**Background**

Small makers of solar modules and cover glass, and the test rooms of technical colleges, want to run hail tests themselves. We need a gantry hail impact tester: it shoots an ice ball down onto a specimen that lies flat, at any chosen point. Our shop has plain machines and will build 20 a year.

**Goals**

- Fire the 25 mm, 7.5 g ice ball of IEC 61215 at 23 m/s, with the speed adjustable up to 40 m/s.
- Leave room for later sets for balls up to 75 mm and 0.2 kg.
- Measure each shot's speed within 2 percent, and hit within 10 mm of the aimed point.
- Reach every point of a specimen of 1.5 x 0.9 m.
- Carry 40 kg, either bare glass or a framed module up to 50 mm deep.
- Cross the specimen's length within 20 s, but never faster than 250 mm/s, as people stand beside the machine.

**Constraints**

- The machine stands in a bay of 2.5 x 1.7 m, 2.5 m high, with its moving parts at any place.
- It weighs at most 250 kg without a heavy specimen, and is rolled by hand on a level floor.
- The ball's path is enclosed to within 50 mm of bare glass.
- Anything that stores pressure withstands 8 bar, and is empty within 10 s of a stop, a power cut or the opening of the loading port.
- Melt water and glass splinters fall on the machine at every test.
- A separate control cabinet, not part of this job, supplies 220 V single phase, 660 W in all, and compressed air at 6 bar. Its leads join at one end of the machine.
- Direct cost, without the cabinet, is to stay below 12,000 euros.

**Design reasoning**

**What the ice ball asks for**

A 7.5 g ball at 23 m/s carries 0.5 x 0.0075 x 23² = 2.0 J; at 40 m/s it carries 6.0 J. A free fall to 23 m/s needs 23² / (2 x 9.81) = 27 m, so the ball must be driven. A spring would do for 2 J, but a 0.2 kg ball at 40 m/s needs 160 J, which would stay cocked beside the operator's hands. Air is on hand, is set by a regulator and can be let out, so I choose an air launcher.

The 25 mm ball's shot hardly loads the structure. What sizes it is the weight of the head, people leaning on it, and ice and glass in the guides.

**Moving the launcher, not the glass**

If the specimen moved under a fixed launcher, a 1.5 x 0.9 m pane would sweep 3.0 x 1.8 m, more than the bay. So the glass lies still and a portal carries the launcher over it. The portal travels 1,000 mm across the table and the carriage 1,700 mm along the beam.

The table is 2,200 x 1,380 mm, of sawn 60 x 60 mm aluminium profile on six braked castors. If only three castors touch the floor, 205 kg and a 40 kg specimen put 82 kg on each on average, but the one that stands alone on its side carries half, 245 / 2 = 123 kg, too much for a castor rated at 100. With the portal fully over that side, at most 80 kg stand 500 mm off the middle and, with the castors 1,320 mm apart across the table, add 80 x 500 / 1,320 = 30 kg. Together that is 153 kg, so the castors are rated at 200 and have wheels 32 mm wide. For rolling, the head is parked in the middle, as over one corner it would load that castor more.

**Keeping a two-metre portal square**

The tracks are 2,020 mm apart. Driven at one foot only, a 100 N push acts 1,010 mm from the middle. That 101 N m would fall on guide blocks 120 mm apart, about 420 N a block with both feet sharing, and the far foot would lag. A second servo would cure this, but adds a motor and an amplifier. The cost aim decides for one 400 W servo, a 10:1 gearbox and a 20 mm steel cross shaft with a toothed belt at each end.

The gearbox sits off centre, so one side of the shaft is 664 mm longer. At the rated force this twists it by 0.003 rad more, or 0.06 mm at the belt.

The drive gives 1.27 N m x 10 x 0.9 / 0.0191 m, rated at 590 N. Less than 80 kg moves, so 0.5 m/s² takes 40 N plus the friction of seals and blocks. The reserve is large, but people stand beside the machine and could be squeezed with it. The amplifiers therefore hold each axis to 60 N above its running force, which has to be measured on each machine; starting the portal takes 40 of these. Ice in a slot may then stop an axis. The peak of 890 N puts 17 N m on a gearbox rated for 40. A snub roller lays the belt 124 degrees round its pulley.

**Rails among ice and glass**

Open rails on the deck would be cheaper to fit, but splinters would land on them. I put size 20 ball rails inside closed 60 mm tubes. Only two necks, 12 mm wide, come up through a 14 mm slot, and two plastic lips close it round them. Drain holes let melt water out. A hatch in each track reaches the belt clamp and the grease nipples.

**A carriage that hangs**

The beam is a 60 x 90 mm profile with the rail in its lower chamber. With the carriage taken as 35 kg and a second moment of about 1.0 x 10⁶ mm⁴, it sags 343 x 2,020³ / (48 x 70,000 x 10⁶) = 0.8 mm in the middle.

A belt for this axis would need pulleys and a motor at the uprights, but the carriage plate ends only 10 mm from them at full travel. So the motor rides along and turns a pinion on a rack. A 200 W servo with a 5:1 gearbox gives 0.64 x 5 x 0.9 / 0.010 = 288 N, rated at 285; 35 kg at 0.5 m/s² needs 18 N and friction.

Tube and reservoir reach 1,195 mm below the beam. A 100 N push there, across the beam, would put 120 N m on the necks. A crossbar 965 mm above the floor, with an acetal slider, takes that push instead. Along the beam the slider is free, and the two necks, 120 mm apart, still take the push.

**From breech to glass**

The ball rolls in through a side port and rests on a silicone ring. A stainless plug closes the port. When its O-ring has left the seat, more than three turns of thread still hold, so the head vents before the plug is free.

The barrel has a 26 mm bore, 531 mm². The ball runs 89 mm to the edge of the first vents and 154 mm to the middle of the last. For 2.0 J that means 22 N or 13 N, so 0.42 to 0.24 bar, depending on how much push remains past the first vents. For 40 m/s it is 0.7 to 1.3 bar. Losses come on top, and the pressure is set by test shots.

Two light gates 80 mm apart time the ball below the barrel. At 40 m/s it takes 2.0 ms, of which the amplifier's 20 microseconds are 1 percent. A longer span would time better but take up more of the free flight. One printed housing holds both receivers and so sets their spacing.

A clear polycarbonate tube encloses the flight and ends 30 mm above the glass, so that a 25 mm ball rolls clear.

**Air that leaves by itself**

The reservoir holds about 12 litres, and the ball sweeps 0.08 litres to the last vent, so the pressure hardly falls during the push. At 8 bar the 3 mm wall sees 0.8 x 124 / 6 = 16.5 MPa. A relief valve opens at 4 bar. The dump valve is open without current, so a stop, a power cut or a loosened plug empties the reservoir.

**Holding glass or a framed module**

Six padded posts on three rails carry the specimen, about 65 N each if 40 kg is shared evenly. They slide along the rails for its width. For a framed module they hang beside the rails, up to 60 mm lower.

**Making twenty**

No mould pays at this number.

- Frame members are standard profile, sawn and, where needed, drilled in jigs.
- Tracks and beam have sections of their own, with chambers for the rails, so each section needs an extrusion die.
- Foot, carriage and motor plates, cheeks, head body and clamps are milled from 6061, as they carry seats and threads.
- Flat pieces are laser-cut, most of them from 5052 sheet; only the belt guards are folded.
- Collar, plug, acetal rings and reservoir ends are turned. The reservoir is TIG welded.
- Covers, sensor housings and the junction box are printed in nylon powder, which allows bosses and pockets without tools.

Servos, gearboxes, rails, belts, valves and sensors are bought.

**Leads across two axes**

A free loop of cable could catch on the table, so each axis has an energy chain. The portal's rolls in a tray at the table's far end, at 75 mm radius. The beam's has 48 mm, so the 8 mm motor lead bends at only six diameters.

**Assembly and service**

The cross shaft goes in before the end rails shut the frame. Deck, tracks and belts follow, then uprights, beam, carriage, launcher, crossbar and leads. For drying, the specimen is taken away and the guard tube is unscrewed from collar and lower clamp; once the muzzle ring and the centring ring's set screws are out, barrel and centring ring leave the tube downward.

**Check against the brief**

- 23 and 40 m/s: to be tested; the pressures needed lie below the 4 bar relief.
- Balls to 75 mm: missed as yet. The 96 mm clear bore leaves room, but their barrels are still to be designed. At 3 bar a 75 mm ball also pushes the head up with 0.3 x 4,418 = 1,325 N, for which beam and guides have yet to be worked out. A whole 75 mm ball cannot roll out of a 30 mm gap, so the specimen must lie lower, which opens the enclosure. Lowering the posts is enough for bare glass, 5 mm thick, but with a 50 mm frame it leaves only 30 + 5 + 60 - 50 = 45 mm. Their set therefore brings posts of 120 mm instead of 160, which leave 45 + 40 = 85 mm. It also needs a flexible skirt that closes the tube's end to within 50 mm of the glass and lets the ball push out. The skirt's material and shape have to be worked out and tested; the model doesn't have it.
- Speed within 2 percent, hit within 10 mm: to be tested.
- Reach: met, 1,700 x 1,000 mm. The posts stand 85 mm left of the middle, so a 1.5 m specimen centred on them ends only 15 mm inside the travel.
- Specimen: 40 kg to be tested; frames of 50 mm met, with 60 mm of drop, if the module is placed so that the lowered posts miss the brackets beside the rails. A 1.5 m pane overhangs the outer posts.
- Crossing: met, 15 s at the 100 mm/s limit. That it never passes 250 mm/s isn't shown: the limit is only a setting, and the motors could give 600. The cabinet needs a separate speed monitor that cuts the drives, which is still to be specified.
- Bay: met, about 2,300 mm long with a castor swung outward, which leaves 200 mm for the cabinet's plugs, and 2,210 mm high. With the portal fully back, the dump valve and its lead overhang the table by about 115 mm, so the depth is about 1.5 m.
- Mass: 205 kg estimated, to be weighed. Rolling by hand is to be tried.
- Enclosure: met for bare glass, 30 mm.
- 8 bar: to be tested with water at 12 bar, because of the welds, before the reservoir's fittings go on. A dial gauge isn't built for twice its range, so one to 4 bar won't do; the gauge goes to 10 bar, though it reads more coarsely. The transducer has a range of 4 bar and is bought with a stated overload of 8 bar or more. The dump valve's order names no pressure yet, and must ask for 8 bar too.
- Emptying within 10 s: to be tested; I estimate 2 to 6 s for the reservoir. The pilot hose holds 6 bar and has no vent in the model, so the cabinet must let it out in the same cases; that is still to be agreed.
- Water and splinters: seals, drains and covers are provided; to be tested.
- Supply: met by estimate. At their rated forces and 100 mm/s the axes give 88 W, and the 24 V side takes 48 W. Of the 660 W that leaves 524 for losses in motors and amplifiers, to be checked on their data sheets. All leads join at the far end.
- Cost: not costed. The single portal servo, standard profile and printed covers serve it; the two extrusion dies count against it. The whole parts list has to be priced against the 12,000 euros before release.

Besides the skirt for the larger balls, two weak spots remain in the leads: the motor lead's tight bend, and the beam chain's upper run, which spans about 0.9 m unsupported at the right-hand end. Both need the suppliers' confirmation; failing that, this chain needs a larger radius or its upper run a support.

design.py (build123d, millimetres) builds the pieces and their assembly, and ends with product, the parts list, where each made piece names the folder of its shop programs. Its other words: bodies: what moves as one, the first standing still; joins: how the copies of a body hold; joints: a tree, each at 0 in the pose drawn; holds_by: the pair that keeps a setting, or hand, or load; lifts_off: kept on by its weight, or free to be pulled out; couples: gears, screws, belts and cables; cables: drawn only; order: each copy with the way it comes from, and how far; show: about six seconds of the product at work; comes_out: pulls right out; bends: pressed aside as the other moves; carries: the load of its use; yearly: how many are made in a year; spec: the ratings, loads, sizes and flows of such a product; drives: what moves each axis; tools: tool points with their payload; unit: two parts of one bought reducer or screw. Part 1 of 5:

FILE: design.py
"""Gantry hail impact tester: a profile table on castors, a belt-driven portal, a rack-driven carriage and a downward air launcher."""

import math
from collections import defaultdict
from typing import NamedTuple

from build123d import *


XP, XN, YP, YN, UP, DOWN = (1, 0, 0), (-1, 0, 0), (0, 1, 0), (0, -1, 0), (0, 0, 1), (0, 0, -1)
SIDES = (-1, 1)
STANDING = (Align.CENTER, Align.CENTER, Align.MIN)
EDGE_BREAK, THIN_BREAK = 0.5, 0.3  # at 45 degrees on cut edges that a hand meets; the second on sheet and profile walls

# ---- ISO metric screws, by size
PITCH = {3: 0.5, 4: 0.7, 5: 0.8, 6: 1, 8: 1.25, 12: 1.75}
TAP_DRILL = {3: 2.5, 4: 3.3, 5: 4.2, 6: 5, 8: 6.8, 12: 10.2}
CLEAR = {3: 3.4, 4: 4.5, 5: 5.5, 6: 6.6, 8: 9}
CAP_HEAD = {3: (5.5, 2.5), 4: (7, 3), 5: (8.5, 4), 6: (10, 5), 8: (13, 6)}  # ISO 4762: head, key
COUNTERBORE = {5: (9.5, 5.5), 6: (11, 6.5), 8: (15, 10)}
PILOT_HOLE = 2.3  # for 2.9 mm tapping screws in plastic
WASHER_T = 1.6  # ISO 7089 M8
SUNK_HEAD = 2.24  # ISO 10642: head over thread diameter
G14, G14_PITCH, G14_DRILL = 13.16, 1.337, 11.8  # Rp1/4 ports for R1/4 taper studs, ISO 7-1, which seal in the thread

# ---- Profile 60 x 60 with 8 mm slots
PROFILE, PROFILE_R, PROFILE_WALL, CORE_D = 60, 2, 1.8, 16
HALF = PROFILE / 2
SLOT_W, LIP, CHAMBER_W, CHAMBER_DEPTH = 8.2, 3.5, 17, 11
ACCESS_D, END_THREAD, CAP_T, PLUG_GRIP = 14, 21, 3, 0.09
NUT_L, NUT_W, NUT_T, NUT_NOSE = 20, 16, 6, 2
BRACKET, BRACKET_W, BRACKET_HOLE, BRACKET_T = 58, 50, 35, 6
ANGLE, ANGLE_W, ANGLE_HOLE = 40, 28, 30

# ---- Table
TABLE_L, TABLE_W = 2200, 1380
END_X, SIDE_Y = TABLE_L / 2 - HALF, TABLE_W / 2 - HALF
LOWER_Z, UPPER_Z = 130, 430
LEG_L, LONG_L, CROSS_L, END_L = UPPER_Z - LOWER_Z - PROFILE, TABLE_L - 2 * PROFILE, TABLE_W - 2 * PROFILE, TABLE_W - 2 * CAP_T
CROSS_XS, STRINGER_Y, STRINGER_L = (0, 260, 520), 90, END_X - PROFILE
BEARER_XS = (-260, 260)
BATTEN_H, BATTEN_WALL, BATTEN_Y, SPACER_D = 25, 2, 360, 12
DECK_T, EDGE_T = 3, 3
DECK_L, DECK_Z = TABLE_L - 2 * EDGE_T, UPPER_Z + HALF + BATTEN_H + DECK_T
DECK_SCREW_XS = (-END_X, *BEARER_XS, END_X)
BATTEN_YS = (-SIDE_Y, -BATTEN_Y, BATTEN_Y, SIDE_Y)
WHEEL_D, WHEEL_W, TRAIL = 75, 32, 25
CASTOR_PLATE_T, CASTOR_SCREWS, CASTOR_SINK = 12, (45, 75), 2
CASTOR_H = LOWER_Z - HALF - CASTOR_PLATE_T

# ---- Specimen supports
SUPPORT_X, SUPPORT_PITCH, SUPPORT_L, SUPPORT_Y = -85, 485, 1200, -77
SUPPORT_XS = [SUPPORT_X + k * SUPPORT_PITCH for k in (-1, 0, 1)]
POST_YS, POST_L, POST_PAD_T, SUPPORT_ANGLE_YS = (-490, 360), 160, 2, (-480, 430)
POST_ANGLE, POST_ANGLE_HOLES = (75, 45), (ANGLE_HOLE, 60)
POST_DROP = 60  # for a framed module each post is turned and hung beside its rail, up to this much lower
CLINCH_HOLE, CLINCH_D, CLINCH_H = 10.5, 12.7, 5.5  # M8 self-clinching nuts under the deck
PANE_L, PANE_W, PANE_T, PANE_R, PANE_Y, PANE_CLIP_Y = 1080, 900, 5, 60, -45, -370
PANE_Z = DECK_Z + PROFILE + POST_L + POST_PAD_T

# ---- Guides of both axes: z = 0 is the slotted face of track or beam, y the travel, the cheek at -x
GUIDE_WALL, GUIDE_FLOOR, GUIDE_SLOT = 3, 4, 14
GROOVE_W, GROOVE_DEPTH = 9, 3
RAIL_Z, RAIL_W, RAIL_H, RAIL_SCREW_PITCH = GUIDE_FLOOR - PROFILE, 20, 17.5, 120  # size 20 ball rail
RIB_W, RIB_H, RAIL_PLAY = 2, 1.5, 0.1  # two ribs keep the beam's rail parallel to the rack
BLOCK_L, BLOCK_W, BLOCK_H, BLOCK_HOLES, BLOCK_Y = 77.5, 44, 30, (32, 36), 60
NIPPLE_Z, NIPPLE_D, NIPPLE_PITCH = 24, 6, 0.75
SADDLE_L, SADDLE_T, SADDLE_SINK, SADDLE_Z = 210, 12, 7.5, RAIL_Z + BLOCK_H
SADDLE_RELIEF_X, SADDLE_RELIEF = 3, 6  # the buffer gives 5 mm at the drive's peak force, and the idler beside it stays clear
PLATE_GAP, PLATE_T, PLATE_L, PLATE_OUT, PLATE_IN = 1, 12, 240, -74, 70
NECK_L, NECK_W, NECK_H, NECK_HOLES = 32, 12, PLATE_GAP - SADDLE_Z - SADDLE_T, 18
FOOT_NECK_Y, CARRIAGE_NECK_Y, FINGER_GAP, OVERRUN = 87, 60, 25, 12
CHEEK_T, FOOT_CHEEK_H, CARRIAGE_CHEEK_H, CHEEK_SCREW_YS = 12, 56, 53, (-100, 0, 100)
CHEEK_X = PLATE_OUT + CHEEK_T
PAD_W, PAD_L, PAD_H = 31, 40, 28
PAD_X, PAD_Y = CHEEK_X + PAD_W / 2, (PLATE_L - PAD_L) / 2
BUFFER_D, BUFFER_L, AXLE_D, PIN_FIT = 40, 29, 8, 0.03
LIMIT_BOX, LIMIT_TOP, LIMIT_SCREW, LIMIT_SCREW_Z = (50, 44, 12), -1.5, 15, -17  # wide, high, deep; each switch looks up at a plate's end

# ---- Portal
TRACK_X, TRACK_FRONT, TRACK_REAR = 1010, -650, 680
PORTAL_Y, PORTAL_TRAVEL = 215, 1000
TRACK_Z = DECK_Z + PROFILE
FOOT_Z = TRACK_Z + PLATE_GAP + PLATE_T
BEAM_Z, BEAM_H, BEAM_L = 1940, 90, 2 * TRACK_X + PROFILE
UPRIGHT_L = BEAM_Z - FOOT_Z
TROUGH_W, TROUGH_DEPTH, NUT_PLATE_T = 40.6, 3, 8
CROSSBAR, CROSSBAR_WALL, CROSSBAR_L, CROSSBAR_Z = 45, 2, 2050, 965
CROSSBAR_Y = PORTAL_Y + HALF + CROSSBAR / 2
SHOE_IN, SHOE_H, SHOE_T, SHOE_SCREW, SHOE_R = 40, 75, 50, 30, 8.5
STRIP_W, STRIP_T, STRIP_X, STRIP_ZS = 14, 1.5, 19, (660, 950)
BUMPER_D, BUMPER_T, BUMPER_X = 11, 4, 42
SEAL_W, SEAL_T, SEAL_END = 26, 0.5, 10  # lips over each track's slot keep out ice and glass
DRAIN_D, DRAIN_X, DRAIN_YS = 8, 19, (-270, 0, 270)  # let melt water out of the tracks
WINDOW, WINDOW_Z, HATCH, HATCH_T, HATCH_SCREWS = (100, 44), -26, (124, 50), 2, (112, 30)  # reaches belt clamp and grease nipples
PORTAL_LIMIT_Y = (PORTAL_TRAVEL + PLATE_L) / 2
LIMIT_WAY_X, LIMIT_WAY_Y, LIMIT_WAY_D = 955, 570, 8

# ---- Portal drive
BELT_W, BELT_T, BELT_LANE, BELT_PITCH, PULLEY_TEETH = 15, 1.5, 14.5, 5, 24  # HTD 5M; the thickness is that of its back
PULLEY_D, PULLEY_W, HUB_L, SET_SCREW_L, IDLER_D, IDLER_TEETH = 37, 19, 8, 6, 32.3, 21
TRACK_AXLE_Y, TRACK_AXLE_Z = (PORTAL_TRAVEL + SADDLE_L + BUFFER_D) / 2, SADDLE_Z + SADDLE_T - IDLER_D / 2
SHAFT_D, SHAFT_PLAY, SHAFT_Y, SHAFT_L = 20, 0.02, 560, LONG_L - 4
BELT_X = TRACK_X - BELT_LANE
SNUB_D, SNUB_Y, SNUB_SCREWS = 50, SHAFT_Y - 48, (-90, -30)  # lays the belt 124 degrees round its pulley: eight teeth in mesh
SNUB_FOOT, SNUB_NOSE, SNUB_ARM_H = 105, 15, 40
AXLE_REACH = END_X - HALF - BELT_X - PULLEY_W / 2
CLAMP_L, CLAMP_T, CLAMP_SCREWS, TOOTH_DEPTH, KERF_PLAY = 70, 10, ((1, -22), (1, 22)), 2.2, 0.1
KEEPER_T, KEEPER_H, KEEPER_SCREW, KEEPER_SCREW_Z = 3, 14, 17, 5
GUARD_T, GUARD_W, GUARD_H, GUARD_L = 2, 67, 81, CROSS_L - 4
GUARD_TABS, GUARD_SCREW_YS = ((114, 44), (405, 290)), [s * y for s in SIDES for y in (114, 300, 510)]
FLANGE_BEARING_HOLES, FLANGE_BEARING_T, RING_SCREW_Z = 71, 8, 20
GEARBOX, GEARBOX_HOLES, GEARBOX_STAGE = 72, 56, 60
GEARBOX_PLATE_T, GEARBOX_PLATE_SCREW = 6, 50
GEARBOX_X = BEARER_XS[1] + HALF + GEARBOX_PLATE_T + GEARBOX / 2
SHAFT_KEY, SHAFT_KEY_XS = (6, 25, 3.5), (5 - BELT_X, GEARBOX_X, BELT_X - 5)  # DIN 6885: width, length, depth in the shaft
SERVO, SERVO_PILOT, SERVO_PCD, SERVO_SHAFT = 60, 50, 70, 14  # 60 mm servo flange
PORTAL_SERVO_L, PORTAL_RATIO, PILOT_SEAT, SERVO_FLANGE_T, SERVO_PLUG, SUN_L = 120, 10, 3.5, 7, 14, 44
HUB_SCREW = (11.5, 5, 11)  # draws a gearbox's slit input hub shut

# ---- Carriage
HEAD_X, CARRIAGE_TRAVEL = 295, 1700
BEAM_AXLE_X, BEAM_AXLE_Z = (CARRIAGE_TRAVEL + SADDLE_L + BUFFER_D) / 2, 32
CARRIAGE_Z = BEAM_Z - PLATE_GAP - PLATE_T
NOTCH = 42  # lets the plate pass the uprights and their braces
CARRIAGE_LIMIT_X = (CARRIAGE_TRAVEL + PLATE_L) / 2
RACK_L, RACK_Z, RACK_FACE, RACK_PITCH_H, RACK_GROOVE, RACK_SCREW_PITCH = 2000, 45, 10, 9, 2, 200
PINION_D, PINION_X, PINION_PIN_Z, PINION_HUB = 20, 57, 68, 16  # module 1
MESH_PLAY, SETTING_HOLE = 0.3, 7  # 0.2 of backlash, which is set by shifting the carriage plate on its screws, 0.5 each way
PINION_Y = PORTAL_Y - HALF + RACK_GROOVE - RACK_PITCH_H - MESH_PLAY - PINION_D / 2
CARTRIDGE_D, CARTRIDGE_L, CARTRIDGE_Z, CARTRIDGE_SCREW = 28, 60, 1906, 19
BEARING_BORE, BEARING_D, BEARING_W = 10, 22, 6  # 6900
END_FLOAT = 0.4  # between the upper bearing and the pinned pinion, so that the pin never clamps the bearings
UPPER_BEARING_Z = CARTRIDGE_L - BEARING_W - END_FLOAT
PULLEY_KEY, PULLEY_KEY_Z = (5, 18, 3), 1891
CARRIAGE_BELT_Z = 1887
REDUCER_L, REDUCER_PILOT, REDUCER_PCD, CARRIAGE_SERVO_L, CARRIAGE_RATIO = 70, 40, 52, 76, 5
MOTOR_Y, MOTOR_PLATE_T, COVER_W, COVER_DEPTH, COVER_R, COVER_WALL, BELT_TAKE_UP = 112, 8, 90, 67, 10, 2.5, 1.5
COVER_SCREWS, MOTOR_PLATE_SCREWS, KEY_HOLE = ((-38, -20), (38, -20)), ((-30, 54), (-30, 72), (6, 72)), 11
CARRIAGE_WHEELS = [(0, 0, PULLEY_D), (PINION_X, PINION_Y - MOTOR_Y, PULLEY_D)]
CARRIAGE_BELT_ANGLE = math.degrees(math.atan2(PINION_Y - MOTOR_Y, PINION_X))
BELT_COVER_H, BELT_COVER_LUG, BELT_COVER_SEAM = 33, 9, 58
FRONT_COVER_SCREWS, REAR_COVER_SCREWS = ((-27, 13), (37, -5.5)), ((67.5, 24), (79.5, 36))
WAY_D, WAY_Y = 25, 268

# ---- Launcher
SHOT_Y = 172
HEAD_W, HEAD_Z, HEAD_H = 80, 1712, 156
HEAD_TOP = HEAD_Z + HEAD_H
HEAD_FRONT, HEAD_REAR = MOTOR_Y + COVER_DEPTH / 2 + BELT_TAKE_UP - SHOT_Y, 68
HANGER_T, HANGER_FRONT, HANGER_FLARE, HANGER_SCREW_YS = 15, 23, 40, (33, 58)
HANGER_X = (HEAD_W - HANGER_T) / 2
BALL_D, BARREL_BORE, BARREL_D, BARREL_END_D = 25, 26, 32, 31
PORT_Z, PORT_THREAD, PORT_PITCH, PORT_TAPPED = 81, 30, 2, 25  # M30 x 2
PORT_SEAT_D, PORT_SEAT, PORT_CHAMFER = 32, 9, 1
PLUG_IN, PLUG_LAND, PLUG_RELIEF, RELIEF_L = 21, 7.5, 27, 3
PLUG_GROOVE = (28.7, 2.7, 3)  # O-ring 28 x 2: diameter, width, inside the head's face
KNOB_D, KNOB_T, PLUG_OUT, PLUG_STEM, PLUG_HOLLOW = 60, 16, 55, 30, 20
PLUG_HUB, PLUG_HUB_L, PLUG_FLANGE_T = 44, 7, 3
SWITCH_Z, SWITCH_T, SWITCH_SCREWS = 45, 6, (-6, 1)  # sees the flange only in the plug's last half turn, when its O-ring has sealed
LANYARD_Y, LANYARD_Z = 45, 128  # the open plug hangs on it
AIR_Z, AIR_D = 53, 25
VALVE_L, VALVE_SCREW_X, VALVE_SCREW_ZS, TANK_SCREW_ZS, VALVE_STROKE = 95, 30, (30, 108), (14, 83), 32
PISTON_D, PISTON_L, PISTON_Y, VALVE_SCREW_SINK, PILOT_X, PILOT_Z = 34, 38, 50, 31.5, 36, -20
RING_D, RING_ROOT, RING_BORE, RING_T, RING_SEAT = 42, 31, 21, 2, 1.6
COLLAR_D, COLLAR_H, COLLAR_SPIGOT, COLLAR_WEB, BARREL_SEAT = 124, 72, 20, 32, 12
COLLAR_RIM_D, COLLAR_RIM = 136, 12
COLLAR_GROOVE = (34.3, 2.7, 21)  # O-ring 31 x 2: diameter, width, below the top
COLLAR_SCREWS = [(x, y) for x in (-30, 30) for y in (-15, 15)]
TUBE_D, TUBE_WALL, TUBE_Z, TUBE_SOCKET, CLEAR_BORE = 130, 6, 745, 119.5, 96  # the stock tube is bored true at both ends, and ends 30 mm above the pane, so that a ball rolls clear
TUBE_R, TUBE_L, SPIGOT_D = TUBE_D / 2, HEAD_Z - COLLAR_H - TUBE_Z, TUBE_SOCKET - 0.2
MUZZLE_H, VENT_D, VENT_PCD = 35, 20, 72
CENTRING_D, CENTRING_H, CENTRING_Z, CENTRING_SEAT, CENTRING_SCREW_L = 116.5, 14, 1296, 4, 12  # three set screws centre it in the raw bore
BARREL_Z = CENTRING_Z + CENTRING_SEAT  # from here the ball flies free
BARREL_L, BARREL_VENT_D, BARREL_VENT_ZS = HEAD_Z - BARREL_SEAT - BARREL_Z - 0.5, 10, (1565, 1585, 1605, 1625)
TUBE_SCREW_ANGLES, COLLAR_SCREW_ANGLES, TUBE_HOLE = (30, 150, 270), [45 * (k + 0.5) for k in range(8)], TUBE_WALL + 2
MUZZLE_SCREW_Z, CENTRING_SCREW_Z, COLLAR_SCREW_Z = TUBE_Z + MUZZLE_H / 2, CENTRING_Z + CENTRING_H / 2, HEAD_Z - COLLAR_H - COLLAR_SPIGOT / 2
FIN_ANGLE, FIN_Z, FIN_H, FIN_OUT, FIN_T = 315, 755, 115, (35, 60), 5
AMPLIFIERS = ((245, 1570), (225, 1400))  # angle round the tube and height of each gate's amplifier
RECEIVER_BOX, EMITTER_BOX, AMPLIFIER, SENSOR, GATE_SCREW = (56, 56, 20), (18, 40, 14), (36, 16, 10), (10, 16, 10), 14  # wide, high, deep
LASER_ANGLE, LASER_Z, LASER_BOX, LASER_R, LASER_SCREWS = 228, 998, (50, 108, 24), 78, (-25, 25)
LASER_D, LASER_L, LASER_Y, LASER_ARM, HOUSING_GRIP = 12, 40, 15, 6, 10
GATE_ANGLE, GATE_SPAN = 218, 80  # two beams time the ball in free flight, 300 mm below the barrel and 280 above the pane
GATE_ZS = (LASER_Z + GATE_SPAN / 2, LASER_Z - GATE_SPAN / 2)
SPLITTER_ANGLE, SPLITTER_Z = 140, 1242
TIE_ZS = (1085, 1433)
TANK_Y, TANK_D, TANK_WALL, TANK_SPIGOT, TANK_FLOOR = 385, 130, 3, 8, 14
TANK_HEAD_Z, TANK_HEAD_H, TANK_HEAD_D, TANK_HEAD_BORE = 1705, 115, 170, 80
TANK_L = TANK_HEAD_Z - TUBE_Z - TANK_FLOOR + TANK_SPIGOT
WELD_CROWN = 1.5  # the reservoir's two TIG seams stand that far proud at most
TANK_FLAT = TANK_Y - SHOT_Y - HEAD_REAR - VALVE_L
TANK_PORTS, TANK_PORT_Z, TANK_RIM = {"Dump valve": 60, "Air inlet": 0, "Pressure transducer": 30, "Relief valve": 90, "Pressure gauge": 330}, 28, 6
SLIDER_L, SLIDER_WALL, SLIDER_TOP, SLIDER_PLAY, SLIDER_FLOAT = 170, 6.2, 6.5, 0.3, 2.5  # it stops 35 mm short of each shoe
STEADY_Z = CROSSBAR_Z + CROSSBAR / 2 + SLIDER_FLOAT + SLIDER_TOP
STEADY_H, STEADY_WALL, STEADY_ARC, STEADY_SCREW_ANGLES, SLIDER_SCREW_XS = 28, 11, (50, 204), (130, 190), (12, 38)
INSERT_D, INSERT_L = 5, 5  # M4 heat-set inserts
STAY_T, STAY_WALL, STAY_EDGE, STAY_SCREW_XS = 6, 8.5, 12, (-54, -22)
STAY_PLAY = WELD_CROWN + 0.5  # the stay goes on from below, over the floor's coated seam

# ---- Energy chain, mast and junction box
CHAIN_W, CHAIN_H, CHAIN_R, CHAIN_BEND_X, CHAIN_FIXED_X, CHAIN_RUN_LINKS, CHAIN_TAIL_LINKS = 40, 25, 48, -375, 965, 26, 8
CHAIN_KINK, CHAIN_END_Z = 36, 2155
CHAIN_PITCH = 2 * CHAIN_R * math.sin(math.radians(CHAIN_KINK / 2))
CHAIN_Z = BEAM_Z + BEAM_H - TROUGH_DEPTH + CHAIN_H / 2
CHAIN_SCREWS = ((22, -12), (22, 12))
MAST_W, MAST_T, MAST_Z, MAST_TOP, MAST_R = 84, 6, 1945, 2210, 22
MAST_Y = PORTAL_Y + CHEEK_X
MAST_SCREWS = [(x, z) for x in (-28, 28) for z in (1955, 1982)]
BOX_H, BOX_DEPTH, BOX_WALL, BOX_SCREW, LID_SCREW = 130, 81, 3, 30, 58
BOX_Z, BOX_Y = MAST_TOP - BOX_H / 2, MAST_Y + MAST_T
CHAIN_END_SCREW, OUTLET_Z, BREATHER_D, BREATHER_Z = 17, 2105, 24, 2116
BOARD_W, BOARD_H, BOARD_T, BOARD_STAND = 60, 90, 1.6, 11
BOARD_HOLES = [(x, y) for x in (-25, 25) for y in (-40, 40)]
BOARD_PLUGS = {"cabinet": (0, 34), "valve": (21, -28), "breech": (9.5, -28), "pressure": (-3.5, -28), "tube": (-17.5, -28), "dump": (0, -38.5)}
LOOM_D, LOOM_STAND, LOOM_CLIP_ZS = 16, 23, (850, 1325, 1800)
MOTOR_LEAD_D, SIGNAL_LEAD_D, EARTH_LEAD_D, FILL_HOSE_D, PILOT_HOSE_D = 8, 5, 2.8, 6, 4
# The leads in the energy chain: diameter, lane across the chain, and place (y, z) in the inlet grommet
CHAIN_LEADS = {"motor": (MOTOR_LEAD_D, -10, (-3.5, 0)), "signal": (SIGNAL_LEAD_D, -3, (1, 4.8)), "pilot": (PILOT_HOSE_D, 2, (0, -5)),
               "earth": (EARTH_LEAD_D, 6, (3.6, -4.6)), "fill": (FILL_HOSE_D, 11, (4, 0))}
FAN_L = 45  # over this length they spread from the bundle to their lanes
PANEL_Y, PANEL_W, PANEL_T, PANEL_SCREW, SOCKET_PITCH, SOCKET_DROP, SOCKET_D = 200, 130, 6, 45, 60, 70, 26
UNION_D, UNIONS = 14, {"Air union": (0, -45), "Pilot union": (52, -44)}
PANEL_EARTH, BEAM_EARTH, MAST_EARTH, DECK_EARTH, FRAME_EARTH_Y, LUG_T = (-54, -44), (14, 1030), (-12, -52), (930, 140), 300, 2

# ---- The portal's feed: an energy chain that rolls in a tray beside the table's far end, drawn along by a driver on the far foot
FEED_W, FEED_R = 48, 75
FEED_LINKS, FEED_BEND_LINKS, FEED_FIXED_Y = 29, 8, -40
FEED_PITCH = 2 * FEED_R * math.sin(math.radians(90 / FEED_BEND_LINKS))
FEED_FLOOR, FEED_TIE, LIMIT_LANE = 3, 10, 16.5  # an end bracket's floor and tie seat, and the lanes of the carriage's limit leads
TRAY_W, TRAY_H, TRAY_T, TRAY_L, TRAY_SCREWS, TRAY_ACCESS_D = 60, 40, 4, 630, (80, 315, 550), 22  # stock channel
TRAY_PIN_D, TRAY_PIN_L, TRAY_PINS = 8, 14, (120, 510)  # they enter the end rail's slot and set the tray's height
FEED_PIN_D, FEED_PIN_L, FEED_PINS = 4, 8, ((36, -12), (36, 12))  # they locate each end bracket by its second pair of holes
TRAY_NUT = (5.4, 0.9, 7.9, 2)  # M4 self-clinching nut: hole, shank, body, height
DRIVER_REACH, DRIVER_H, DRIVER_SCREW_Z = 120, 60, 590  # stock angle
FEED_X, FEED_MOVING_Y, FEED_TOP = (TABLE_L + TRAY_W) / 2, PORTAL_Y - CHAIN_SCREWS[0][0], FOOT_Z + BRACKET_T + CHAIN_H / 2
FEED_BEND_Y, FEED_Z = (FEED_FIXED_Y + FEED_MOVING_Y - (FEED_LINKS - FEED_BEND_LINKS) * FEED_PITCH) / 2, FEED_TOP - 2 * FEED_R
TRAY_Y, TRAY_Z = FEED_FIXED_Y + FAN_L + FEED_TIE, FEED_Z - CHAIN_H / 2 - TRAY_T


# ---------------------------------------------------------------- Holes
class Bore(NamedTuple):
    """A drilled hole: depth is that of its full diameter; thread is (size, pitch, depth), counter (diameter, depth), sink a diameter."""
    at: tuple
    along: tuple
    d: float
    depth: float
    thread: tuple = ()
    counter: tuple = ()
    sink: float = 0
    reamed: bool = False
    flat: bool = False


def tapped(at, along, size, depth):
    return Bore(at, along, TAP_DRILL[size], depth + 3 * PITCH[size], thread=(size, PITCH[size], depth))


def clear(at, along, size, depth):
    return Bore(at, along, CLEAR[size], depth)


def counterbored(at, along, size, depth):
    return Bore(at, along, CLEAR[size], depth, counter=COUNTERBORE[size])


def countersunk(at, along, size, depth, below=0):
    return Bore(at, along, CLEAR[size], depth, sink=round(SUNK_HEAD * size + 2 * below, 2))


def deburred(at, along, d, depth, reamed=False):
    return Bore(at, along, d, depth, sink=round(d + 2 * EDGE_BREAK, 1), reamed=reamed)


def against(way):
    return tuple(-v for v in way)


def step(point, way, distance):
    return tuple(p + w * distance for p, w in zip(point, way))


def polar(radius, angle, z=0):
    return (radius * math.cos(math.radians(angle)), radius * math.sin(math.radians(angle)), z)


def frame(origin, z_dir=UP, x_dir=None):
    return Location(Plane(origin, x_dir=x_dir, z_dir=z_dir))


def corners(pcd):
    return [polar(pcd / 2, 45 + 90 * k)[:2] for k in range(4)]


def grid(x_pitch, y_pitch):
    return [(i * x_pitch / 2, j * y_pitch / 2) for i in SIDES for j in SIDES]


def row(length, pitch):
    """An even number of stations about the middle of a length."""
    return [s * (k + 0.5) * pitch for s in SIDES for k in range(round(length / pitch / 2))]


def tie_holes(centre, along):
    """A tie bolt's head passes through the profile and bears on the wall that meets the next member."""
    mouth = step(centre, along, -HALF)
    return [clear(mouth, along, 8, PROFILE), Bore(mouth, along, ACCESS_D, PROFILE - CHAMBER_DEPTH + 1)]


def nut_hole(centre, face):
    """Opens a closed slot for a screw."""
    return clear(step(centre, face, HALF), against(face), 8, LIP + 0.5)


def neck_screws(neck_y):
    return [s * neck_y + k * NECK_HOLES / 2 for s in SIDES for k in SIDES]


def plate_holes(neck_y, neck_hole=CLEAR[6]):
    return [*[Bore((0, y, PLATE_T), DOWN, neck_hole, PLATE_T, counter=COUNTERBORE[6]) for y in neck_screws(neck_y)],
            *[counterbored((CHEEK_X - CHEEK_T / 2, y, PLATE_T), DOWN, 5, PLATE_T) for y in CHEEK_SCREW_YS],
            *[counterbored((PAD_X, s * PAD_Y, PLATE_T), DOWN, 5, PLATE_T) for s in SIDES]]


def radial(kind, radius, angle, z, *sizes):
    return kind(polar(radius, angle, z), polar(-1, angle), *sizes)


def limit_holes(side, reach):
    """For the two limit switches on one wall of a guide."""
    return [tapped((side * HALF, end * reach + s * LIMIT_SCREW, LIMIT_SCREW_Z), (-side, 0, 0), 3, GUIDE_WALL + 1.5) for end in SIDES for s in SIDES]


TRACK_RAIL_L, BEAM_RAIL_L = PORTAL_TRAVEL + SADDLE_L, CARRIAGE_TRAVEL + SADDLE_L
BLOCK_SCREWS = [(x, s * BLOCK_Y + y) for s in SIDES for x, y in grid(*BLOCK_HOLES)]
LEG_SCREW_ZS = (BRACKET_HOLE, LEG_L - BRACKET_HOLE)
CHEEK_HOLES = [tapped((y, 0, CHEEK_T / 2), YN, 5, 15) for y in CHEEK_SCREW_YS]

HOLES = {
    "lower end rail": [h for y in (-SIDE_Y, STRINGER_Y, SIDE_Y) for h in tie_holes((0, 0, END_L / 2 + y), XP)],
    "upper end rail": [h for y in (-SIDE_Y, SIDE_Y) for h in tie_holes((0, 0, END_L / 2 + y), XP)],
    "lower long rail": [h for x in CROSS_XS for h in tie_holes((0, 0, LONG_L / 2 + x), XP)],
    "upper long rail": [h for x in BEARER_XS for h in tie_holes((0, 0, LONG_L / 2 + x), XP)],
    "middle cross member": tie_holes((0, 0, CROSS_L / 2 + STRINGER_Y), XN),
    "bearer": [Bore((-HALF, 0, CROSS_L / 2 + SHAFT_Y), XP, SHAFT_D + 4, PROFILE)],
    "corner leg": [*[nut_hole((0, 0, z), face) for z in LEG_SCREW_ZS for face in (XP, YP)],
                   *[Bore((x, -HALF, z), YP, 8, 3) for x in (-15.5, 15.5) for z in (14, LEG_L - 14)]],
    "middle leg": [nut_hole((0, 0, z), face) for z in LEG_SCREW_ZS for face in (XP, XN)],
    "post": [nut_hole((0, 0, ANGLE_HOLE), YN)],
    "upright": [nut_hole((0, 0, BRACKET_HOLE), YP), nut_hole((0, 0, BRACKET_HOLE), YN),
                *[nut_hole((0, 0, CROSSBAR_Z - FOOT_Z + s * SHOE_SCREW), YP) for s in SIDES]],
    "batten": [Bore((0, BATTEN_H / 2, DECK_L / 2 + x), YN, SPACER_D + 0.5, BATTEN_H) for x in DECK_SCREW_XS],
    "deck": [*[countersunk((x, y, DECK_T), DOWN, 4, DECK_T) for x in DECK_SCREW_XS for y in BATTEN_YS], tapped((*DECK_EARTH, 0), UP, 4, DECK_T)],
    "castor plate": [tapped((0, 0, CASTOR_PLATE_T), DOWN, 12, CASTOR_PLATE_T),
                     *[countersunk((x, 0, CASTOR_PLATE_T), DOWN, 8, CASTOR_PLATE_T, CASTOR_SINK) for x in CASTOR_SCREWS]],
    "track": [*[clear((0, y, -PROFILE), UP, 6, GUIDE_FLOOR + 1) for y in row(TRACK_RAIL_L, RAIL_SCREW_PITCH)],
              *[Bore((GROOVE_DEPTH - HALF, s * TRACK_AXLE_Y, TRACK_AXLE_Z), XP, AXLE_D - PIN_FIT, PROFILE - GROOVE_DEPTH, reamed=True) for s in SIDES]],
    "beam": [*[deburred((0, y, TROUGH_DEPTH - BEAM_H), UP, 12, 5) for y in row(BEAM_RAIL_L, RAIL_SCREW_PITCH)],
             *[clear((0, y, -PROFILE), UP, 6, GUIDE_FLOOR + 1) for y in row(BEAM_RAIL_L, RAIL_SCREW_PITCH)],
             *[deburred((0, s * TRACK_X, TROUGH_DEPTH - BEAM_H), UP, 19, 33) for s in SIDES],
             *[clear((0, s * y, 0), DOWN, 8, GUIDE_WALL + 1) for s in SIDES for y in (TRACK_X, TRACK_X - HALF - ANGLE_HOLE)],
             *[clear((RACK_GROOVE - HALF, y, -RACK_Z), XP, 4, GUIDE_WALL + 1) for y in row(RACK_L, RACK_SCREW_PITCH)],
             *[deburred((HALF, y, -RACK_Z), XN, 8.5, GUIDE_WALL + RACK_GROOVE + 1) for y in row(RACK_L, RACK_SCREW_PITCH)],
             *[tapped((y, CHAIN_FIXED_X + x, TROUGH_DEPTH - BEAM_H), UP, 4, 6) for x, y in CHAIN_SCREWS],
             tapped((*BEAM_EARTH, TROUGH_DEPTH - BEAM_H), UP, 4, 6), *limit_holes(1, CARRIAGE_LIMIT_X),
             deburred((HALF, 0, RAIL_Z + NIPPLE_Z), XN, ACCESS_D, GUIDE_WALL + RACK_GROOVE + 1),  # for the grease gun
             *[deburred((HALF, s * BEAM_AXLE_X, -BEAM_AXLE_Z), XN, AXLE_D - 0.2, GUIDE_WALL) for s in SIDES],  # the pins' lead-in, before reaming
             *[deburred((-HALF, s * BEAM_AXLE_X, -BEAM_AXLE_Z), XP, AXLE_D - PIN_FIT, PROFILE, reamed=True) for s in SIDES]],
    "beam nut plate": [countersunk((0, 0, NUT_PLATE_T), DOWN, 8, NUT_PLATE_T), tapped((HALF + ANGLE_HOLE, 0, NUT_PLATE_T), DOWN, 8, NUT_PLATE_T)],
    "connector plate": [tapped((*PANEL_EARTH, 0), UP, 4, PANEL_T)],
    "saddle": [*[Bore((x, y, SADDLE_T), DOWN, CLEAR[5], SADDLE_T, counter=(9.5, SADDLE_SINK)) for x, y in BLOCK_SCREWS],
               *[tapped((0, y, SADDLE_T), DOWN, 6, SADDLE_T) for y in sorted({*neck_screws(FOOT_NECK_Y), *neck_screws(CARRIAGE_NECK_Y)})],
               *[tapped((x, y, SADDLE_T), DOWN, 4, SADDLE_T) for x, y in CLAMP_SCREWS]],
    "belt clamp": [*[countersunk((x, y, CLAMP_T), DOWN, 4, CLAMP_T) for x, y in CLAMP_SCREWS],
                   *[tapped((BLOCK_W / 2, s * KEEPER_SCREW, KEEPER_SCREW_Z), XN, 3, 7) for s in SIDES]],
    "belt keeper": [countersunk((s * KEEPER_SCREW, KEEPER_SCREW_Z, KEEPER_T), DOWN, 3, KEEPER_T) for s in SIDES],
    "snub arm": [*[counterbored((x, 0, AXLE_REACH), DOWN, 8, AXLE_REACH) for x in SNUB_SCREWS], tapped((0, 0, AXLE_REACH), DOWN, 8, SNUB_NOSE + 3)],
    "neck": [clear((0, s * NECK_HOLES / 2, NECK_H), DOWN, 6, NECK_H) for s in SIDES],
    "foot plate": [*plate_holes(FOOT_NECK_Y), tapped((HALF + ANGLE_HOLE, 0, PLATE_T), DOWN, 8, PLATE_T),
                   *[tapped((0, s * (HALF + BRACKET_HOLE), PLATE_T), DOWN, 8, PLATE_T) for s in SIDES], countersunk((0, 0, 0), UP, 8, PLATE_T)],
    "carriage plate": [*plate_holes(CARRIAGE_NECK_Y, SETTING_HOLE), Bore((WAY_Y - PORTAL_Y, 0, PLATE_T), DOWN, WAY_D, PLATE_T),
                       *[Bore((MOTOR_Y + y - PORTAL_Y, x, PLATE_T), DOWN, KEY_HOLE, PLATE_T) for x, y in MOTOR_PLATE_SCREWS],
                       *[tapped((PINION_Y - PORTAL_Y, PINION_X + s * CARTRIDGE_SCREW, PLATE_T), DOWN, 4, PLATE_T) for s in SIDES],
                       *[counterbored((SHOT_Y + y - PORTAL_Y, s * HANGER_X, 0), UP, 6, PLATE_T) for s in SIDES for y in HANGER_SCREW_YS]],
    "foot cheek": CHEEK_HOLES,
    "carriage cheek": [*CHEEK_HOLES, *[tapped((x, BEAM_Z - PLATE_GAP - z, CHEEK_T), DOWN, 4, 7.5) for x, z in MAST_SCREWS]],
    "side pad": [tapped((0, 0, PAD_H), DOWN, 5, 17)],
    "crossbar shoe": [clear((0, s * SHOE_SCREW, SHOE_T), DOWN, 8, SHOE_T) for s in SIDES],
    "gearbox plate": [countersunk((x, y, 0), UP, 5, GEARBOX_PLATE_T) for x, y in grid(GEARBOX_HOLES, GEARBOX_HOLES)],
    "bearing cartridge": [clear((s * CARTRIDGE_SCREW, 0, CARRIAGE_Z - CARTRIDGE_Z - 6), UP, 4, 6) for s in SIDES],
    "pinion shaft": [Bore((BEARING_BORE / 2, 0, PINION_PIN_Z), XN, 3.98, BEARING_BORE + 1, reamed=True)],
    "motor plate": [*[countersunk((x, y, MOTOR_PLATE_T), DOWN, 5, MOTOR_PLATE_T) for x, y in corners(REDUCER_PCD)],
                    *[tapped((x, y, MOTOR_PLATE_T), DOWN, 3, MOTOR_PLATE_T) for x, y in FRONT_COVER_SCREWS],
                    *[clear((x, y, MOTOR_PLATE_T), DOWN, 3, MOTOR_PLATE_T) for x, y in COVER_SCREWS + REAR_COVER_SCREWS],
                    Bore((0, 0, MOTOR_PLATE_T), DOWN, 22, MOTOR_PLATE_T)],
    "hanger": [clear((y, 0, HANGER_T / 2), YP, 6, CARRIAGE_Z - HEAD_TOP) for y in HANGER_SCREW_YS],
    "head body": [Bore((-HEAD_W / 2, 0, PORT_Z), XP, PORT_THREAD - PORT_PITCH, HEAD_W / 2 + 15, thread=(PORT_THREAD, PORT_PITCH, PORT_TAPPED), flat=True),
                  Bore((0, 0, 0), UP, BARREL_BORE, PORT_Z, flat=True), Bore((0, HEAD_REAR, AIR_Z), YN, AIR_D, HEAD_REAR, flat=True),
                  *[Bore((s * VALVE_SCREW_X, HEAD_FRONT, z), YP, CLEAR[6], 50, counter=(11, VALVE_SCREW_SINK)) for s in SIDES for z in VALVE_SCREW_ZS],
                  *[clear((s * VALVE_SCREW_X, HEAD_REAR, z), YN, 6, 45) for s in SIDES for z in VALVE_SCREW_ZS],
                  *[tapped((x, y, 0), UP, 5, 10) for x, y in COLLAR_SCREWS],
                  *[tapped((s * HANGER_X, y, HEAD_H), DOWN, 6, 12.5) for s in SIDES for y in HANGER_SCREW_YS],
                  *[tapped((x, MOTOR_Y + y - SHOT_Y, HEAD_H), DOWN, 6, 10) for x, y in MOTOR_PLATE_SCREWS],
                  *[tapped((-HEAD_W / 2, 0, SWITCH_Z + z), XP, 3, 7) for z in SWITCH_SCREWS], tapped((-HEAD_W / 2, LANYARD_Y, LANYARD_Z), XP, 4, 8)],
    "collar": [*[clear((x, y, 0), DOWN, 5, COLLAR_WEB + 1) for x, y in COLLAR_SCREWS],
               *[radial(tapped, SPIGOT_D / 2, a, -COLLAR_H - COLLAR_SPIGOT / 2, 4, 13) for a in COLLAR_SCREW_ANGLES]],
    "guard tube": [*[radial(clear, TUBE_R, a, MUZZLE_SCREW_Z - TUBE_Z, 4, TUBE_HOLE) for a in TUBE_SCREW_ANGLES],
                   *[radial(tapped, TUBE_R, a, CENTRING_SCREW_Z - TUBE_Z, 4, TUBE_HOLE) for a in TUBE_SCREW_ANGLES],
                   *[radial(clear, TUBE_R, a, COLLAR_SCREW_Z - TUBE_Z, 4, TUBE_HOLE) for a in COLLAR_SCREW_ANGLES],
                   *[radial(Bore, TUBE_R, GATE_ANGLE + turn, z - TUBE_Z, 5, TUBE_HOLE) for z in GATE_ZS for turn in (0, 180)],
                   *[radial(tapped, TUBE_R, a, z + s * GATE_SCREW - TUBE_Z, 3, TUBE_HOLE) for s in SIDES
                     for a, z in (*AMPLIFIERS, (SPLITTER_ANGLE, SPLITTER_Z), *[(GATE_ANGLE + 180, z) for z in GATE_ZS])],
                   *[radial(tapped, TUBE_R, LASER_ANGLE, LASER_Z + z - TUBE_Z, 3, TUBE_HOLE) for z in LASER_SCREWS],
                   *[radial(Bore, TUBE_R, a, STEADY_Z + STEADY_H / 2 - TUBE_Z, INSERT_D, TUBE_HOLE) for a in STEADY_SCREW_ANGLES]],
    "barrel": [radial(Bore, BARREL_D / 2, 90 * k, z - BARREL_Z, BARREL_VENT_D, 6) for k in range(4) for z in BARREL_VENT_ZS],
    "muzzle ring": [radial(tapped, SPIGOT_D / 2, a, MUZZLE_H / 2, 4, 13) for a in TUBE_SCREW_ANGLES],
    "centring ring": [*[Bore(polar(VENT_PCD / 2, 60 * k, CENTRING_H), DOWN, VENT_D, CENTRING_H) for k in range(6)],
                      *[radial(Bore, CENTRING_D / 2, a, CENTRING_H / 2, 4.2, CENTRING_D / 2 - TUBE_R + CENTRING_SCREW_L - 0.3) for a in TUBE_SCREW_ANGLES]],
    "reservoir head": [Bore((0, -TANK_FLAT, HEAD_Z + AIR_Z - TANK_HEAD_Z), YP, AIR_D, 16),
                       *[tapped((s * VALVE_SCREW_X, -TANK_FLAT, HEAD_Z + z - TANK_HEAD_Z), YP, 6, 13.5) for s in SIDES for z in TANK_SCREW_ZS],
                       *[Bore(polar(TANK_D / 2, a, TANK_PORT_Z), polar(-1, a), G14_DRILL, 28, thread=(G14, G14_PITCH, 14)) for a in TANK_PORTS.values()]],
    "reservoir floor": [Bore((0, 0, 0), UP, G14_DRILL, TANK_FLOOR + 3, thread=(G14, G14_PITCH, TANK_FLOOR))],
    "lower clamp": [*[tapped((x, CROSSBAR_Y - SHOT_Y, 0), UP, 5, 11) for x in SLIDER_SCREW_XS],
                    *[radial(clear, TUBE_R + STEADY_WALL, a, STEADY_H / 2, 4, STEADY_WALL + 1) for a in STEADY_SCREW_ANGLES]],
    "chain mast": [*[clear((x, z - BOX_Z, MAST_T), DOWN, 4, MAST_T) for x, z in MAST_SCREWS],
                   *[tapped((x, y, MAST_T), DOWN, 4, MAST_T) for x, y in ((0, -BOX_SCREW), (0, BOX_SCREW), MAST_EARTH)]],
    "chain tray": [*[deburred((TRAY_W / 2, UPPER_Z - TRAY_Z, z), XN, TRAY_ACCESS_D, TRAY_T) for z in TRAY_SCREWS],
                   *[countersunk((TRAY_T - TRAY_W / 2, UPPER_Z - TRAY_Z, z), XN, 4, TRAY_T) for z in TRAY_SCREWS],
                   *[Bore((x, 0, TRAY_Y - FEED_FIXED_Y - y), YP, TRAY_NUT[0], TRAY_T) for y, x in CHAIN_SCREWS],
                   *[deburred((x, 0, TRAY_Y - FEED_FIXED_Y - y), YP, FEED_PIN_D - PIN_FIT, TRAY_T + 1, reamed=True) for y, x in FEED_PINS],
                   *[deburred((-TRAY_W / 2, UPPER_Z - TRAY_Z, z), XP, TRAY_PIN_D - PIN_FIT, TRAY_T + 1, reamed=True) for z in TRAY_PINS]],
    "chain driver": [clear((0, 0, DRIVER_SCREW_Z - FOOT_Z), XP, 8, BRACKET_T),
                     *[tapped((FEED_X + x - TRACK_X - HALF, 0, BRACKET_T), DOWN, 4, BRACKET_T + 1.5) for _, x in CHAIN_SCREWS],
                     *[deburred((FEED_X + x - TRACK_X - HALF, FEED_MOVING_Y + y - PORTAL_Y, 0), UP, FEED_PIN_D - PIN_FIT, BRACKET_T + 1, reamed=True) for y, x in FEED_PINS]],
    "crossbar slider": [countersunk((x, 0, -SLIDER_TOP), UP, 5, SLIDER_TOP) for x in STAY_SCREW_XS + SLIDER_SCREW_XS],
    "reservoir stay": [tapped((x, CROSSBAR_Y - TANK_Y, 0), UP, 5, STAY_T) for x in STAY_SCREW_XS],
}


def upright_holes(inward):
    return [*HOLES["upright"], *[nut_hole((0, 0, z), inward) for z in (ANGLE_HOLE, UPRIGHT_L - ANGLE_HOLE)]]


def track_holes(inward):
    """The belt runs along the inner wall, and the water leaves along the outer one."""
    return [*HOLES["track"], *[Bore((inward * BELT_LANE, s * TRACK_AXLE_Y, -PROFILE), UP, 22, GUIDE_FLOOR + 1) for s in SIDES],
            *[Bore((-inward * DRAIN_X, y, -PROFILE), UP, DRAIN_D, GUIDE_FLOOR + 1) for y in DRAIN_YS],
            *[tapped((inward * HALF, PORTAL_Y + y, WINDOW_Z + z), (-inward, 0, 0), 4, GUIDE_WALL + 2) for y, z in grid(*HATCH_SCREWS)]]


HOLES["near track"] = track_holes(1)
HOLES["far track"] = track_holes(-1) + limit_holes(-1, PORTAL_LIMIT_Y)


def end_threads(length):
    return [tapped((0, 0, 0), UP, 8, END_THREAD), tapped((0, 0, length), DOWN, 8, END_THREAD)]

# Cutting list of the 60 x 60 profile: length, open slots, holes
MEMBERS = {
    "lower end rail": (END_L, 2, HOLES["lower end rail"]),
    "upper end rail": (END_L, 4, HOLES["upper end rail"]),
    "lower long rail": (LONG_L, 2, HOLES["lower long rail"] + end_threads(LONG_L)),
    "upper long rail": (LONG_L, 2, HOLES["upper long rail"] + end_threads(LONG_L)),
    "middle cross member": (CROSS_L, 2, HOLES["middle cross member"] + end_threads(CROSS_L)),
    "cross member": (CROSS_L, 2, end_threads(CROSS_L)),
    "stringer": (STRINGER_L, 2, end_threads(STRINGER_L)),
    "bearer": (CROSS_L, 4, HOLES["bearer"] + end_threads(CROSS_L)),
    "corner leg": (LEG_L, 0, HOLES["corner leg"]),
    "middle leg": (LEG_L, 0, HOLES["middle leg"]),
    "specimen rail": (SUPPORT_L, 4, []),
    "post": (POST_L, 0, HOLES["post"]),
    "near upright": (UPRIGHT_L, 0, upright_holes(XP) + end_threads(UPRIGHT_L)),
    "far upright": (UPRIGHT_L, 0, upright_holes(XN) + end_threads(UPRIGHT_L) + [nut_hole((0, 0, z - FOOT_Z), XP) for z in (DRIVER_SCREW_Z, *LOOM_CLIP_ZS)]),
}

CLINCH_NUTS = [(x + s * (HALF + ANGLE_HOLE), y) for x in SUPPORT_XS for s in SIDES for y in SUPPORT_ANGLE_YS]

# Round holes that the laser cuts: x, y, diameter
DECK_CUTS = [*[(s * TRACK_X, y, 7) for s in SIDES for y in row(TRACK_RAIL_L, RAIL_SCREW_PITCH)],
             *[(x, y, 24) for x, y in grid(2 * BELT_X, 2 * TRACK_AXLE_Y - 2)],
             *[(s * (TRACK_X + DRAIN_X), y, DRAIN_D + 2) for s in SIDES for y in DRAIN_YS],
             *[(LIMIT_WAY_X, s * LIMIT_WAY_Y, LIMIT_WAY_D) for s in SIDES], *[(x, y, CLINCH_HOLE) for x, y in CLINCH_NUTS]]


# ---------------------------------------------------------------- Features that many pieces share
def drill(holes):
    """Cuts holes into the part in hand; threads are drawn at their major diameter."""
    tools = []
    for hole in holes:
        r = hole.d / 2
        wide, deep = (hole.thread[0], hole.thread[2]) if hole.thread else hole.counter or (0, 0)
        mouth = [(wide / 2, 0), (wide / 2, deep), (r, deep)] if wide else [(hole.sink / 2, 0), (r, hole.sink / 2 - r)] if hole.sink else [(r, 0)]
        points = [(0, 0), *mouth, (r, hole.depth), (0, hole.depth + (0 if hole.flat else 0.6 * r))]
        section = Face(Wire.make_polygon([(x, 0, z) for x, z in points]))
        tools.append(frame(hole.at, hole.along) * Solid.revolve(section, 360, Axis.Z))
    add(tools, mode=Mode.SUBTRACT)


def block(xs, ys, zs, mode=Mode.ADD):
    """A box between two values on each axis."""
    with Locations(tuple(sum(span) / 2 for span in (xs, ys, zs))):
        Box(*(abs(b - a) for a, b in (xs, ys, zs)), mode=mode)


def boss(d, start, end, at=(0, 0, 0), along=UP, mode=Mode.ADD):
    """A cylinder between two distances along an axis."""
    with Locations(frame(step(at, along, start), along)):
        Cylinder(d / 2, end - start, align=STANDING, mode=mode)


def bore(d, start, end, at=(0, 0, 0), along=UP):
    boss(d, start, end, at, along, Mode.SUBTRACT)


def half_section(points):
    """The sketch of a turned piece, from (diameter, z) points."""
    with BuildSketch(Plane.XZ) as sketch:
        Polygon(*[(d / 2, z) for d, z in points], align=None)
    return sketch.sketch


def hexagon(across, z):
    with BuildSketch(Plane.XY.offset(z)) as sketch:
        RegularPolygon(across / 2, 6, major_radius=False)
    return sketch.sketch


def turned(points, holes=()):
    with BuildPart() as piece:
        revolve(half_section(points), Axis.Z)
        if holes:
            drill(holes)
    return piece.part


def sleeve(outside, inside, start, end, holes=()):
    return turned([(inside, start), (outside, start), (outside, end), (inside, end)], holes)


# ---------------------------------------------------------------- Table
def profile_section(open_slots):
    """Four nut chambers round a tapped core; none, two (along y) or all four are slotted."""
    back = CHAMBER_DEPTH + PROFILE_WALL
    with BuildSketch() as section:
        RectangleRounded(PROFILE, PROFILE, PROFILE_R)
        Rectangle(PROFILE - 2 * PROFILE_WALL, PROFILE - 2 * PROFILE_WALL, mode=Mode.SUBTRACT)
        with PolarLocations(HALF - back / 2, 4):
            Rectangle(back, CHAMBER_W + 2 * PROFILE_WALL)
        with PolarLocations(HALF / 2, 4):
            Rectangle(HALF - 4, PROFILE_WALL)
        RegularPolygon(CORE_D / 2, 8, major_radius=False, rotation=22.5)
        Circle(TAP_DRILL[8] / 2, mode=Mode.SUBTRACT)
        with PolarLocations(HALF - (LIP + CHAMBER_DEPTH) / 2, 4):
            Rectangle(CHAMBER_DEPTH - LIP, CHAMBER_W, mode=Mode.SUBTRACT)
        with PolarLocations(HALF - LIP, 4):
            Rectangle(2 * NUT_NOSE + 0.4, SLOT_W, mode=Mode.SUBTRACT)
        if open_slots:
            with PolarLocations(HALF, open_slots, start_angle=90):
                Rectangle(2 * LIP + 2, SLOT_W, mode=Mode.SUBTRACT)
    return section.sketch


def member(name):
    """A piece of the cutting list, along z from 0; sawn edges that stay open to the hand are broken by THIN_BREAK, or tumbled."""
    length, open_slots, holes = MEMBERS[name]
    with BuildPart() as profile:
        extrude(profile_section(open_slots), length)
        if holes:
            drill(holes)
    return profile.part


def make_lower_end_rail():
    return member("lower end rail")


def make_upper_end_rail():
    return member("upper end rail")


def make_lower_long_rail():
    return member("lower long rail")


def make_upper_long_rail():
    return member("upper long rail")


def make_middle_cross_member():
    return member("middle cross member")


def make_cross_member():
    return member("cross member")


def make_stringer():
    return member("stringer")


def make_bearer():
    return member("bearer")


def make_corner_leg():
    return member("corner leg")


def make_middle_leg():
    return member("middle leg")


def make_specimen_rail():
    return member("specimen rail")


def post_slot():
    with BuildSketch(Plane.XZ.offset(-HALF)) as slot, Locations((0, ANGLE_HOLE + POST_DROP / 2)):
        SlotCenterToCenter(POST_DROP, CLEAR[8], rotation=90)
    return slot.sketch


def make_post():
    with BuildPart() as post:
        add(member("post"))
        extrude(post_slot(), LIP + 0.5, mode=Mode.SUBTRACT)
    return post.part


def make_near_upright():
    return member("near upright")


def make_far_upright():
    return member("far upright")


def box_tube(width, height, wall, length, holes=()):
    with BuildPart() as tube:
        with BuildSketch():
            Rectangle(width, height)
            Rectangle(width - 2 * wall, height - 2 * wall, mode=Mode.SUBTRACT)
        extrude(amount=length)
        if holes:
            drill(holes)
    return tube.part


def make_batten():
    return box_tube(PROFILE, BATTEN_H, BATTEN_WALL, DECK_L, HOLES["batten"])


def make_deck():
    with BuildPart() as deck:
        with BuildSketch():
            Rectangle(DECK_L, TABLE_W)
            for x, y, d in DECK_CUTS:
                with Locations((x, y)):
                    Circle(d / 2, mode=Mode.SUBTRACT)
        extrude(amount=DECK_T)
        chamfer(deck.edges().filter_by(Axis.X).group_by(Axis.Z)[-1], THIN_BREAK)
        drill(HOLES["deck"])
    return deck.part


def make_deck_edge():
    with BuildPart() as edge:
        with BuildSketch():
            Rectangle(EDGE_T, BATTEN_H + DECK_T)
        extrude(amount=TABLE_W)
    return edge.part


def make_castor_plate():
    with BuildPart() as plate:
        with BuildSketch():
            with Locations((35, 0)):
                RectangleRounded(115, 46, 5)
        extrude(amount=CASTOR_PLATE_T)
        drill(HOLES["castor plate"])
    return plate.part


def make_post_pad():
    with BuildPart() as pad:
        with BuildSketch():
            RectangleRounded(PROFILE, PROFILE, PROFILE_R)
        extrude(amount=POST_PAD_T)
    return pad.part


def make_connector_plate():
    with BuildPart() as plate:
        with BuildSketch():
            with Locations((0, -40)):
                RectangleRounded(PANEL_W, 120, 8)
            with GridLocations(2 * PANEL_SCREW, 0, 2, 1):
                Circle(CLEAR[8] / 2, mode=Mode.SUBTRACT)
            with Locations((0, -SOCKET_DROP)), GridLocations(SOCKET_PITCH, 0, 2, 1):
                Circle(SOCKET_D / 2 + 0.25, mode=Mode.SUBTRACT)
            with Locations(*UNIONS.values()):
                Circle(UNION_D / 2 + 0.25, mode=Mode.SUBTRACT)
        extrude(amount=PANEL_T)
        drill(HOLES["connector plate"])
    return plate.part


def tray_section():
    with BuildSketch() as section:
        Rectangle(TRAY_W, TRAY_H, align=(Align.CENTER, Align.MIN))
        with Locations((0, TRAY_T)):
            Rectangle(TRAY_W - 2 * TRAY_T, TRAY_H, align=(Align.CENTER, Align.MIN), mode=Mode.SUBTRACT)
    return section.sketch


def make_chain_tray():
    """A channel along z from 0, whose open ends let melt water out; its screws lie flush, and are driven through the outer wall."""
    with BuildPart() as tray:
        extrude(tray_section(), TRAY_L)
        drill(HOLES["chain tray"])
    return tray.part


def make_chain_driver():
    """An angle with its legs along x and z; it is screwed to the far upright, and the foot plate under it keeps it from turning."""
    with BuildPart() as driver:
        with BuildSketch(Plane.XZ):
            Rectangle(DRIVER_REACH, BRACKET_T, align=Align.MIN)
            Rectangle(BRACKET_T, DRIVER_H, align=Align.MIN)
        extrude(amount=HALF, both=True)
        drill(HOLES["chain driver"])
    return driver.part


# ---------------------------------------------------------------- Guides and portal
def track_section():
    """A closed tube with a groove along each side; x across, y up to the slotted face at 0."""
    with BuildSketch() as section:
        with Locations((0, -HALF)):
            RectangleRounded(PROFILE, PROFILE, PROFILE_R)
        with Locations((0, (RAIL_Z - GUIDE_WALL) / 2)):
            Rectangle(PROFILE - 2 * GUIDE_WALL, -RAIL_Z - GUIDE_WALL, mode=Mode.SUBTRACT)
        with Locations((0, -HALF)):
            with GridLocations(PROFILE - GROOVE_DEPTH - GUIDE_WALL, 0, 2, 1):
                Rectangle(GROOVE_DEPTH + GUIDE_WALL, GROOVE_W + 2 * GUIDE_WALL)
            with GridLocations(PROFILE, 0, 2, 1):
                Rectangle(2 * GROOVE_DEPTH, GROOVE_W, mode=Mode.SUBTRACT)
    return section.sketch


def beam_section():
    """The rail's chamber, a second one for stiffness, a groove for the rack and a trough for the energy chain."""
    roof = TROUGH_DEPTH + GUIDE_FLOOR - BEAM_H
    with BuildSketch() as section:
        with Locations((0, -BEAM_H / 2)):
            RectangleRounded(PROFILE, BEAM_H, PROFILE_R)
        for low, high in ((RAIL_Z, -GUIDE_WALL), (roof, -PROFILE)):
            with Locations((0, (low + high) / 2)):
                Rectangle(PROFILE - 2 * GUIDE_WALL, high - low, mode=Mode.SUBTRACT)
        with Locations((0, -RACK_Z)), GridLocations(PROFILE - 2 * GUIDE_WALL, 0, 2, 1):
            Rectangle(2 * RACK_GROOVE, RACK_FACE + 2 * GUIDE_WALL)
        with Locations((0, RAIL_Z + RIB_H / 2)), GridLocations(RAIL_W + 2 * RAIL_PLAY + RIB_W, 0, 2, 1):
            Rectangle(RIB_W, RIB_H)
        with Locations((-HALF, -RACK_Z)):
            Rectangle(2 * RACK_GROOVE, RACK_FACE + 0.3, mode=Mode.SUBTRACT)
        with Locations((0, -BEAM_H)):
            Rectangle(TROUGH_W, 2 * TROUGH_DEPTH, mode=Mode.SUBTRACT)
    return section.sketch


def guide_slot(travel, neck_y, spare):
    with BuildSketch() as slot:
        RectangleRounded(GUIDE_SLOT, travel + 2 * neck_y + NECK_L + 2 * spare, 5.5)
    return slot.sketch


def track_window(inward):
    with BuildSketch(Plane((inward * HALF, PORTAL_Y, WINDOW_Z), x_dir=YP, z_dir=(inward, 0, 0))) as window:
        RectangleRounded(*WINDOW, 6)
    return window.sketch


def track_tube(inward, holes):
    with BuildPart() as track:
        extrude(Plane.XZ.offset(-TRACK_REAR) * track_section(), TRACK_REAR - TRACK_FRONT)
        extrude(guide_slot(PORTAL_TRAVEL, FOOT_NECK_Y, FINGER_GAP), -GUIDE_WALL, mode=Mode.SUBTRACT)
        extrude(track_window(inward), -GUIDE_WALL - GROOVE_DEPTH, mode=Mode.SUBTRACT)
        drill(holes)
    return track.part


def make_near_track():
    return track_tube(1, HOLES["near track"])


def make_far_track():
    return track_tube(-1, HOLES["far track"])


def make_track_hatch():
    with BuildPart() as hatch:
        with BuildSketch():
            RectangleRounded(*HATCH, 4)
            with GridLocations(*HATCH_SCREWS, 2, 2):
                Circle(CLEAR[4] / 2, mode=Mode.SUBTRACT)
        extrude(amount=HATCH_T)
    return hatch.part
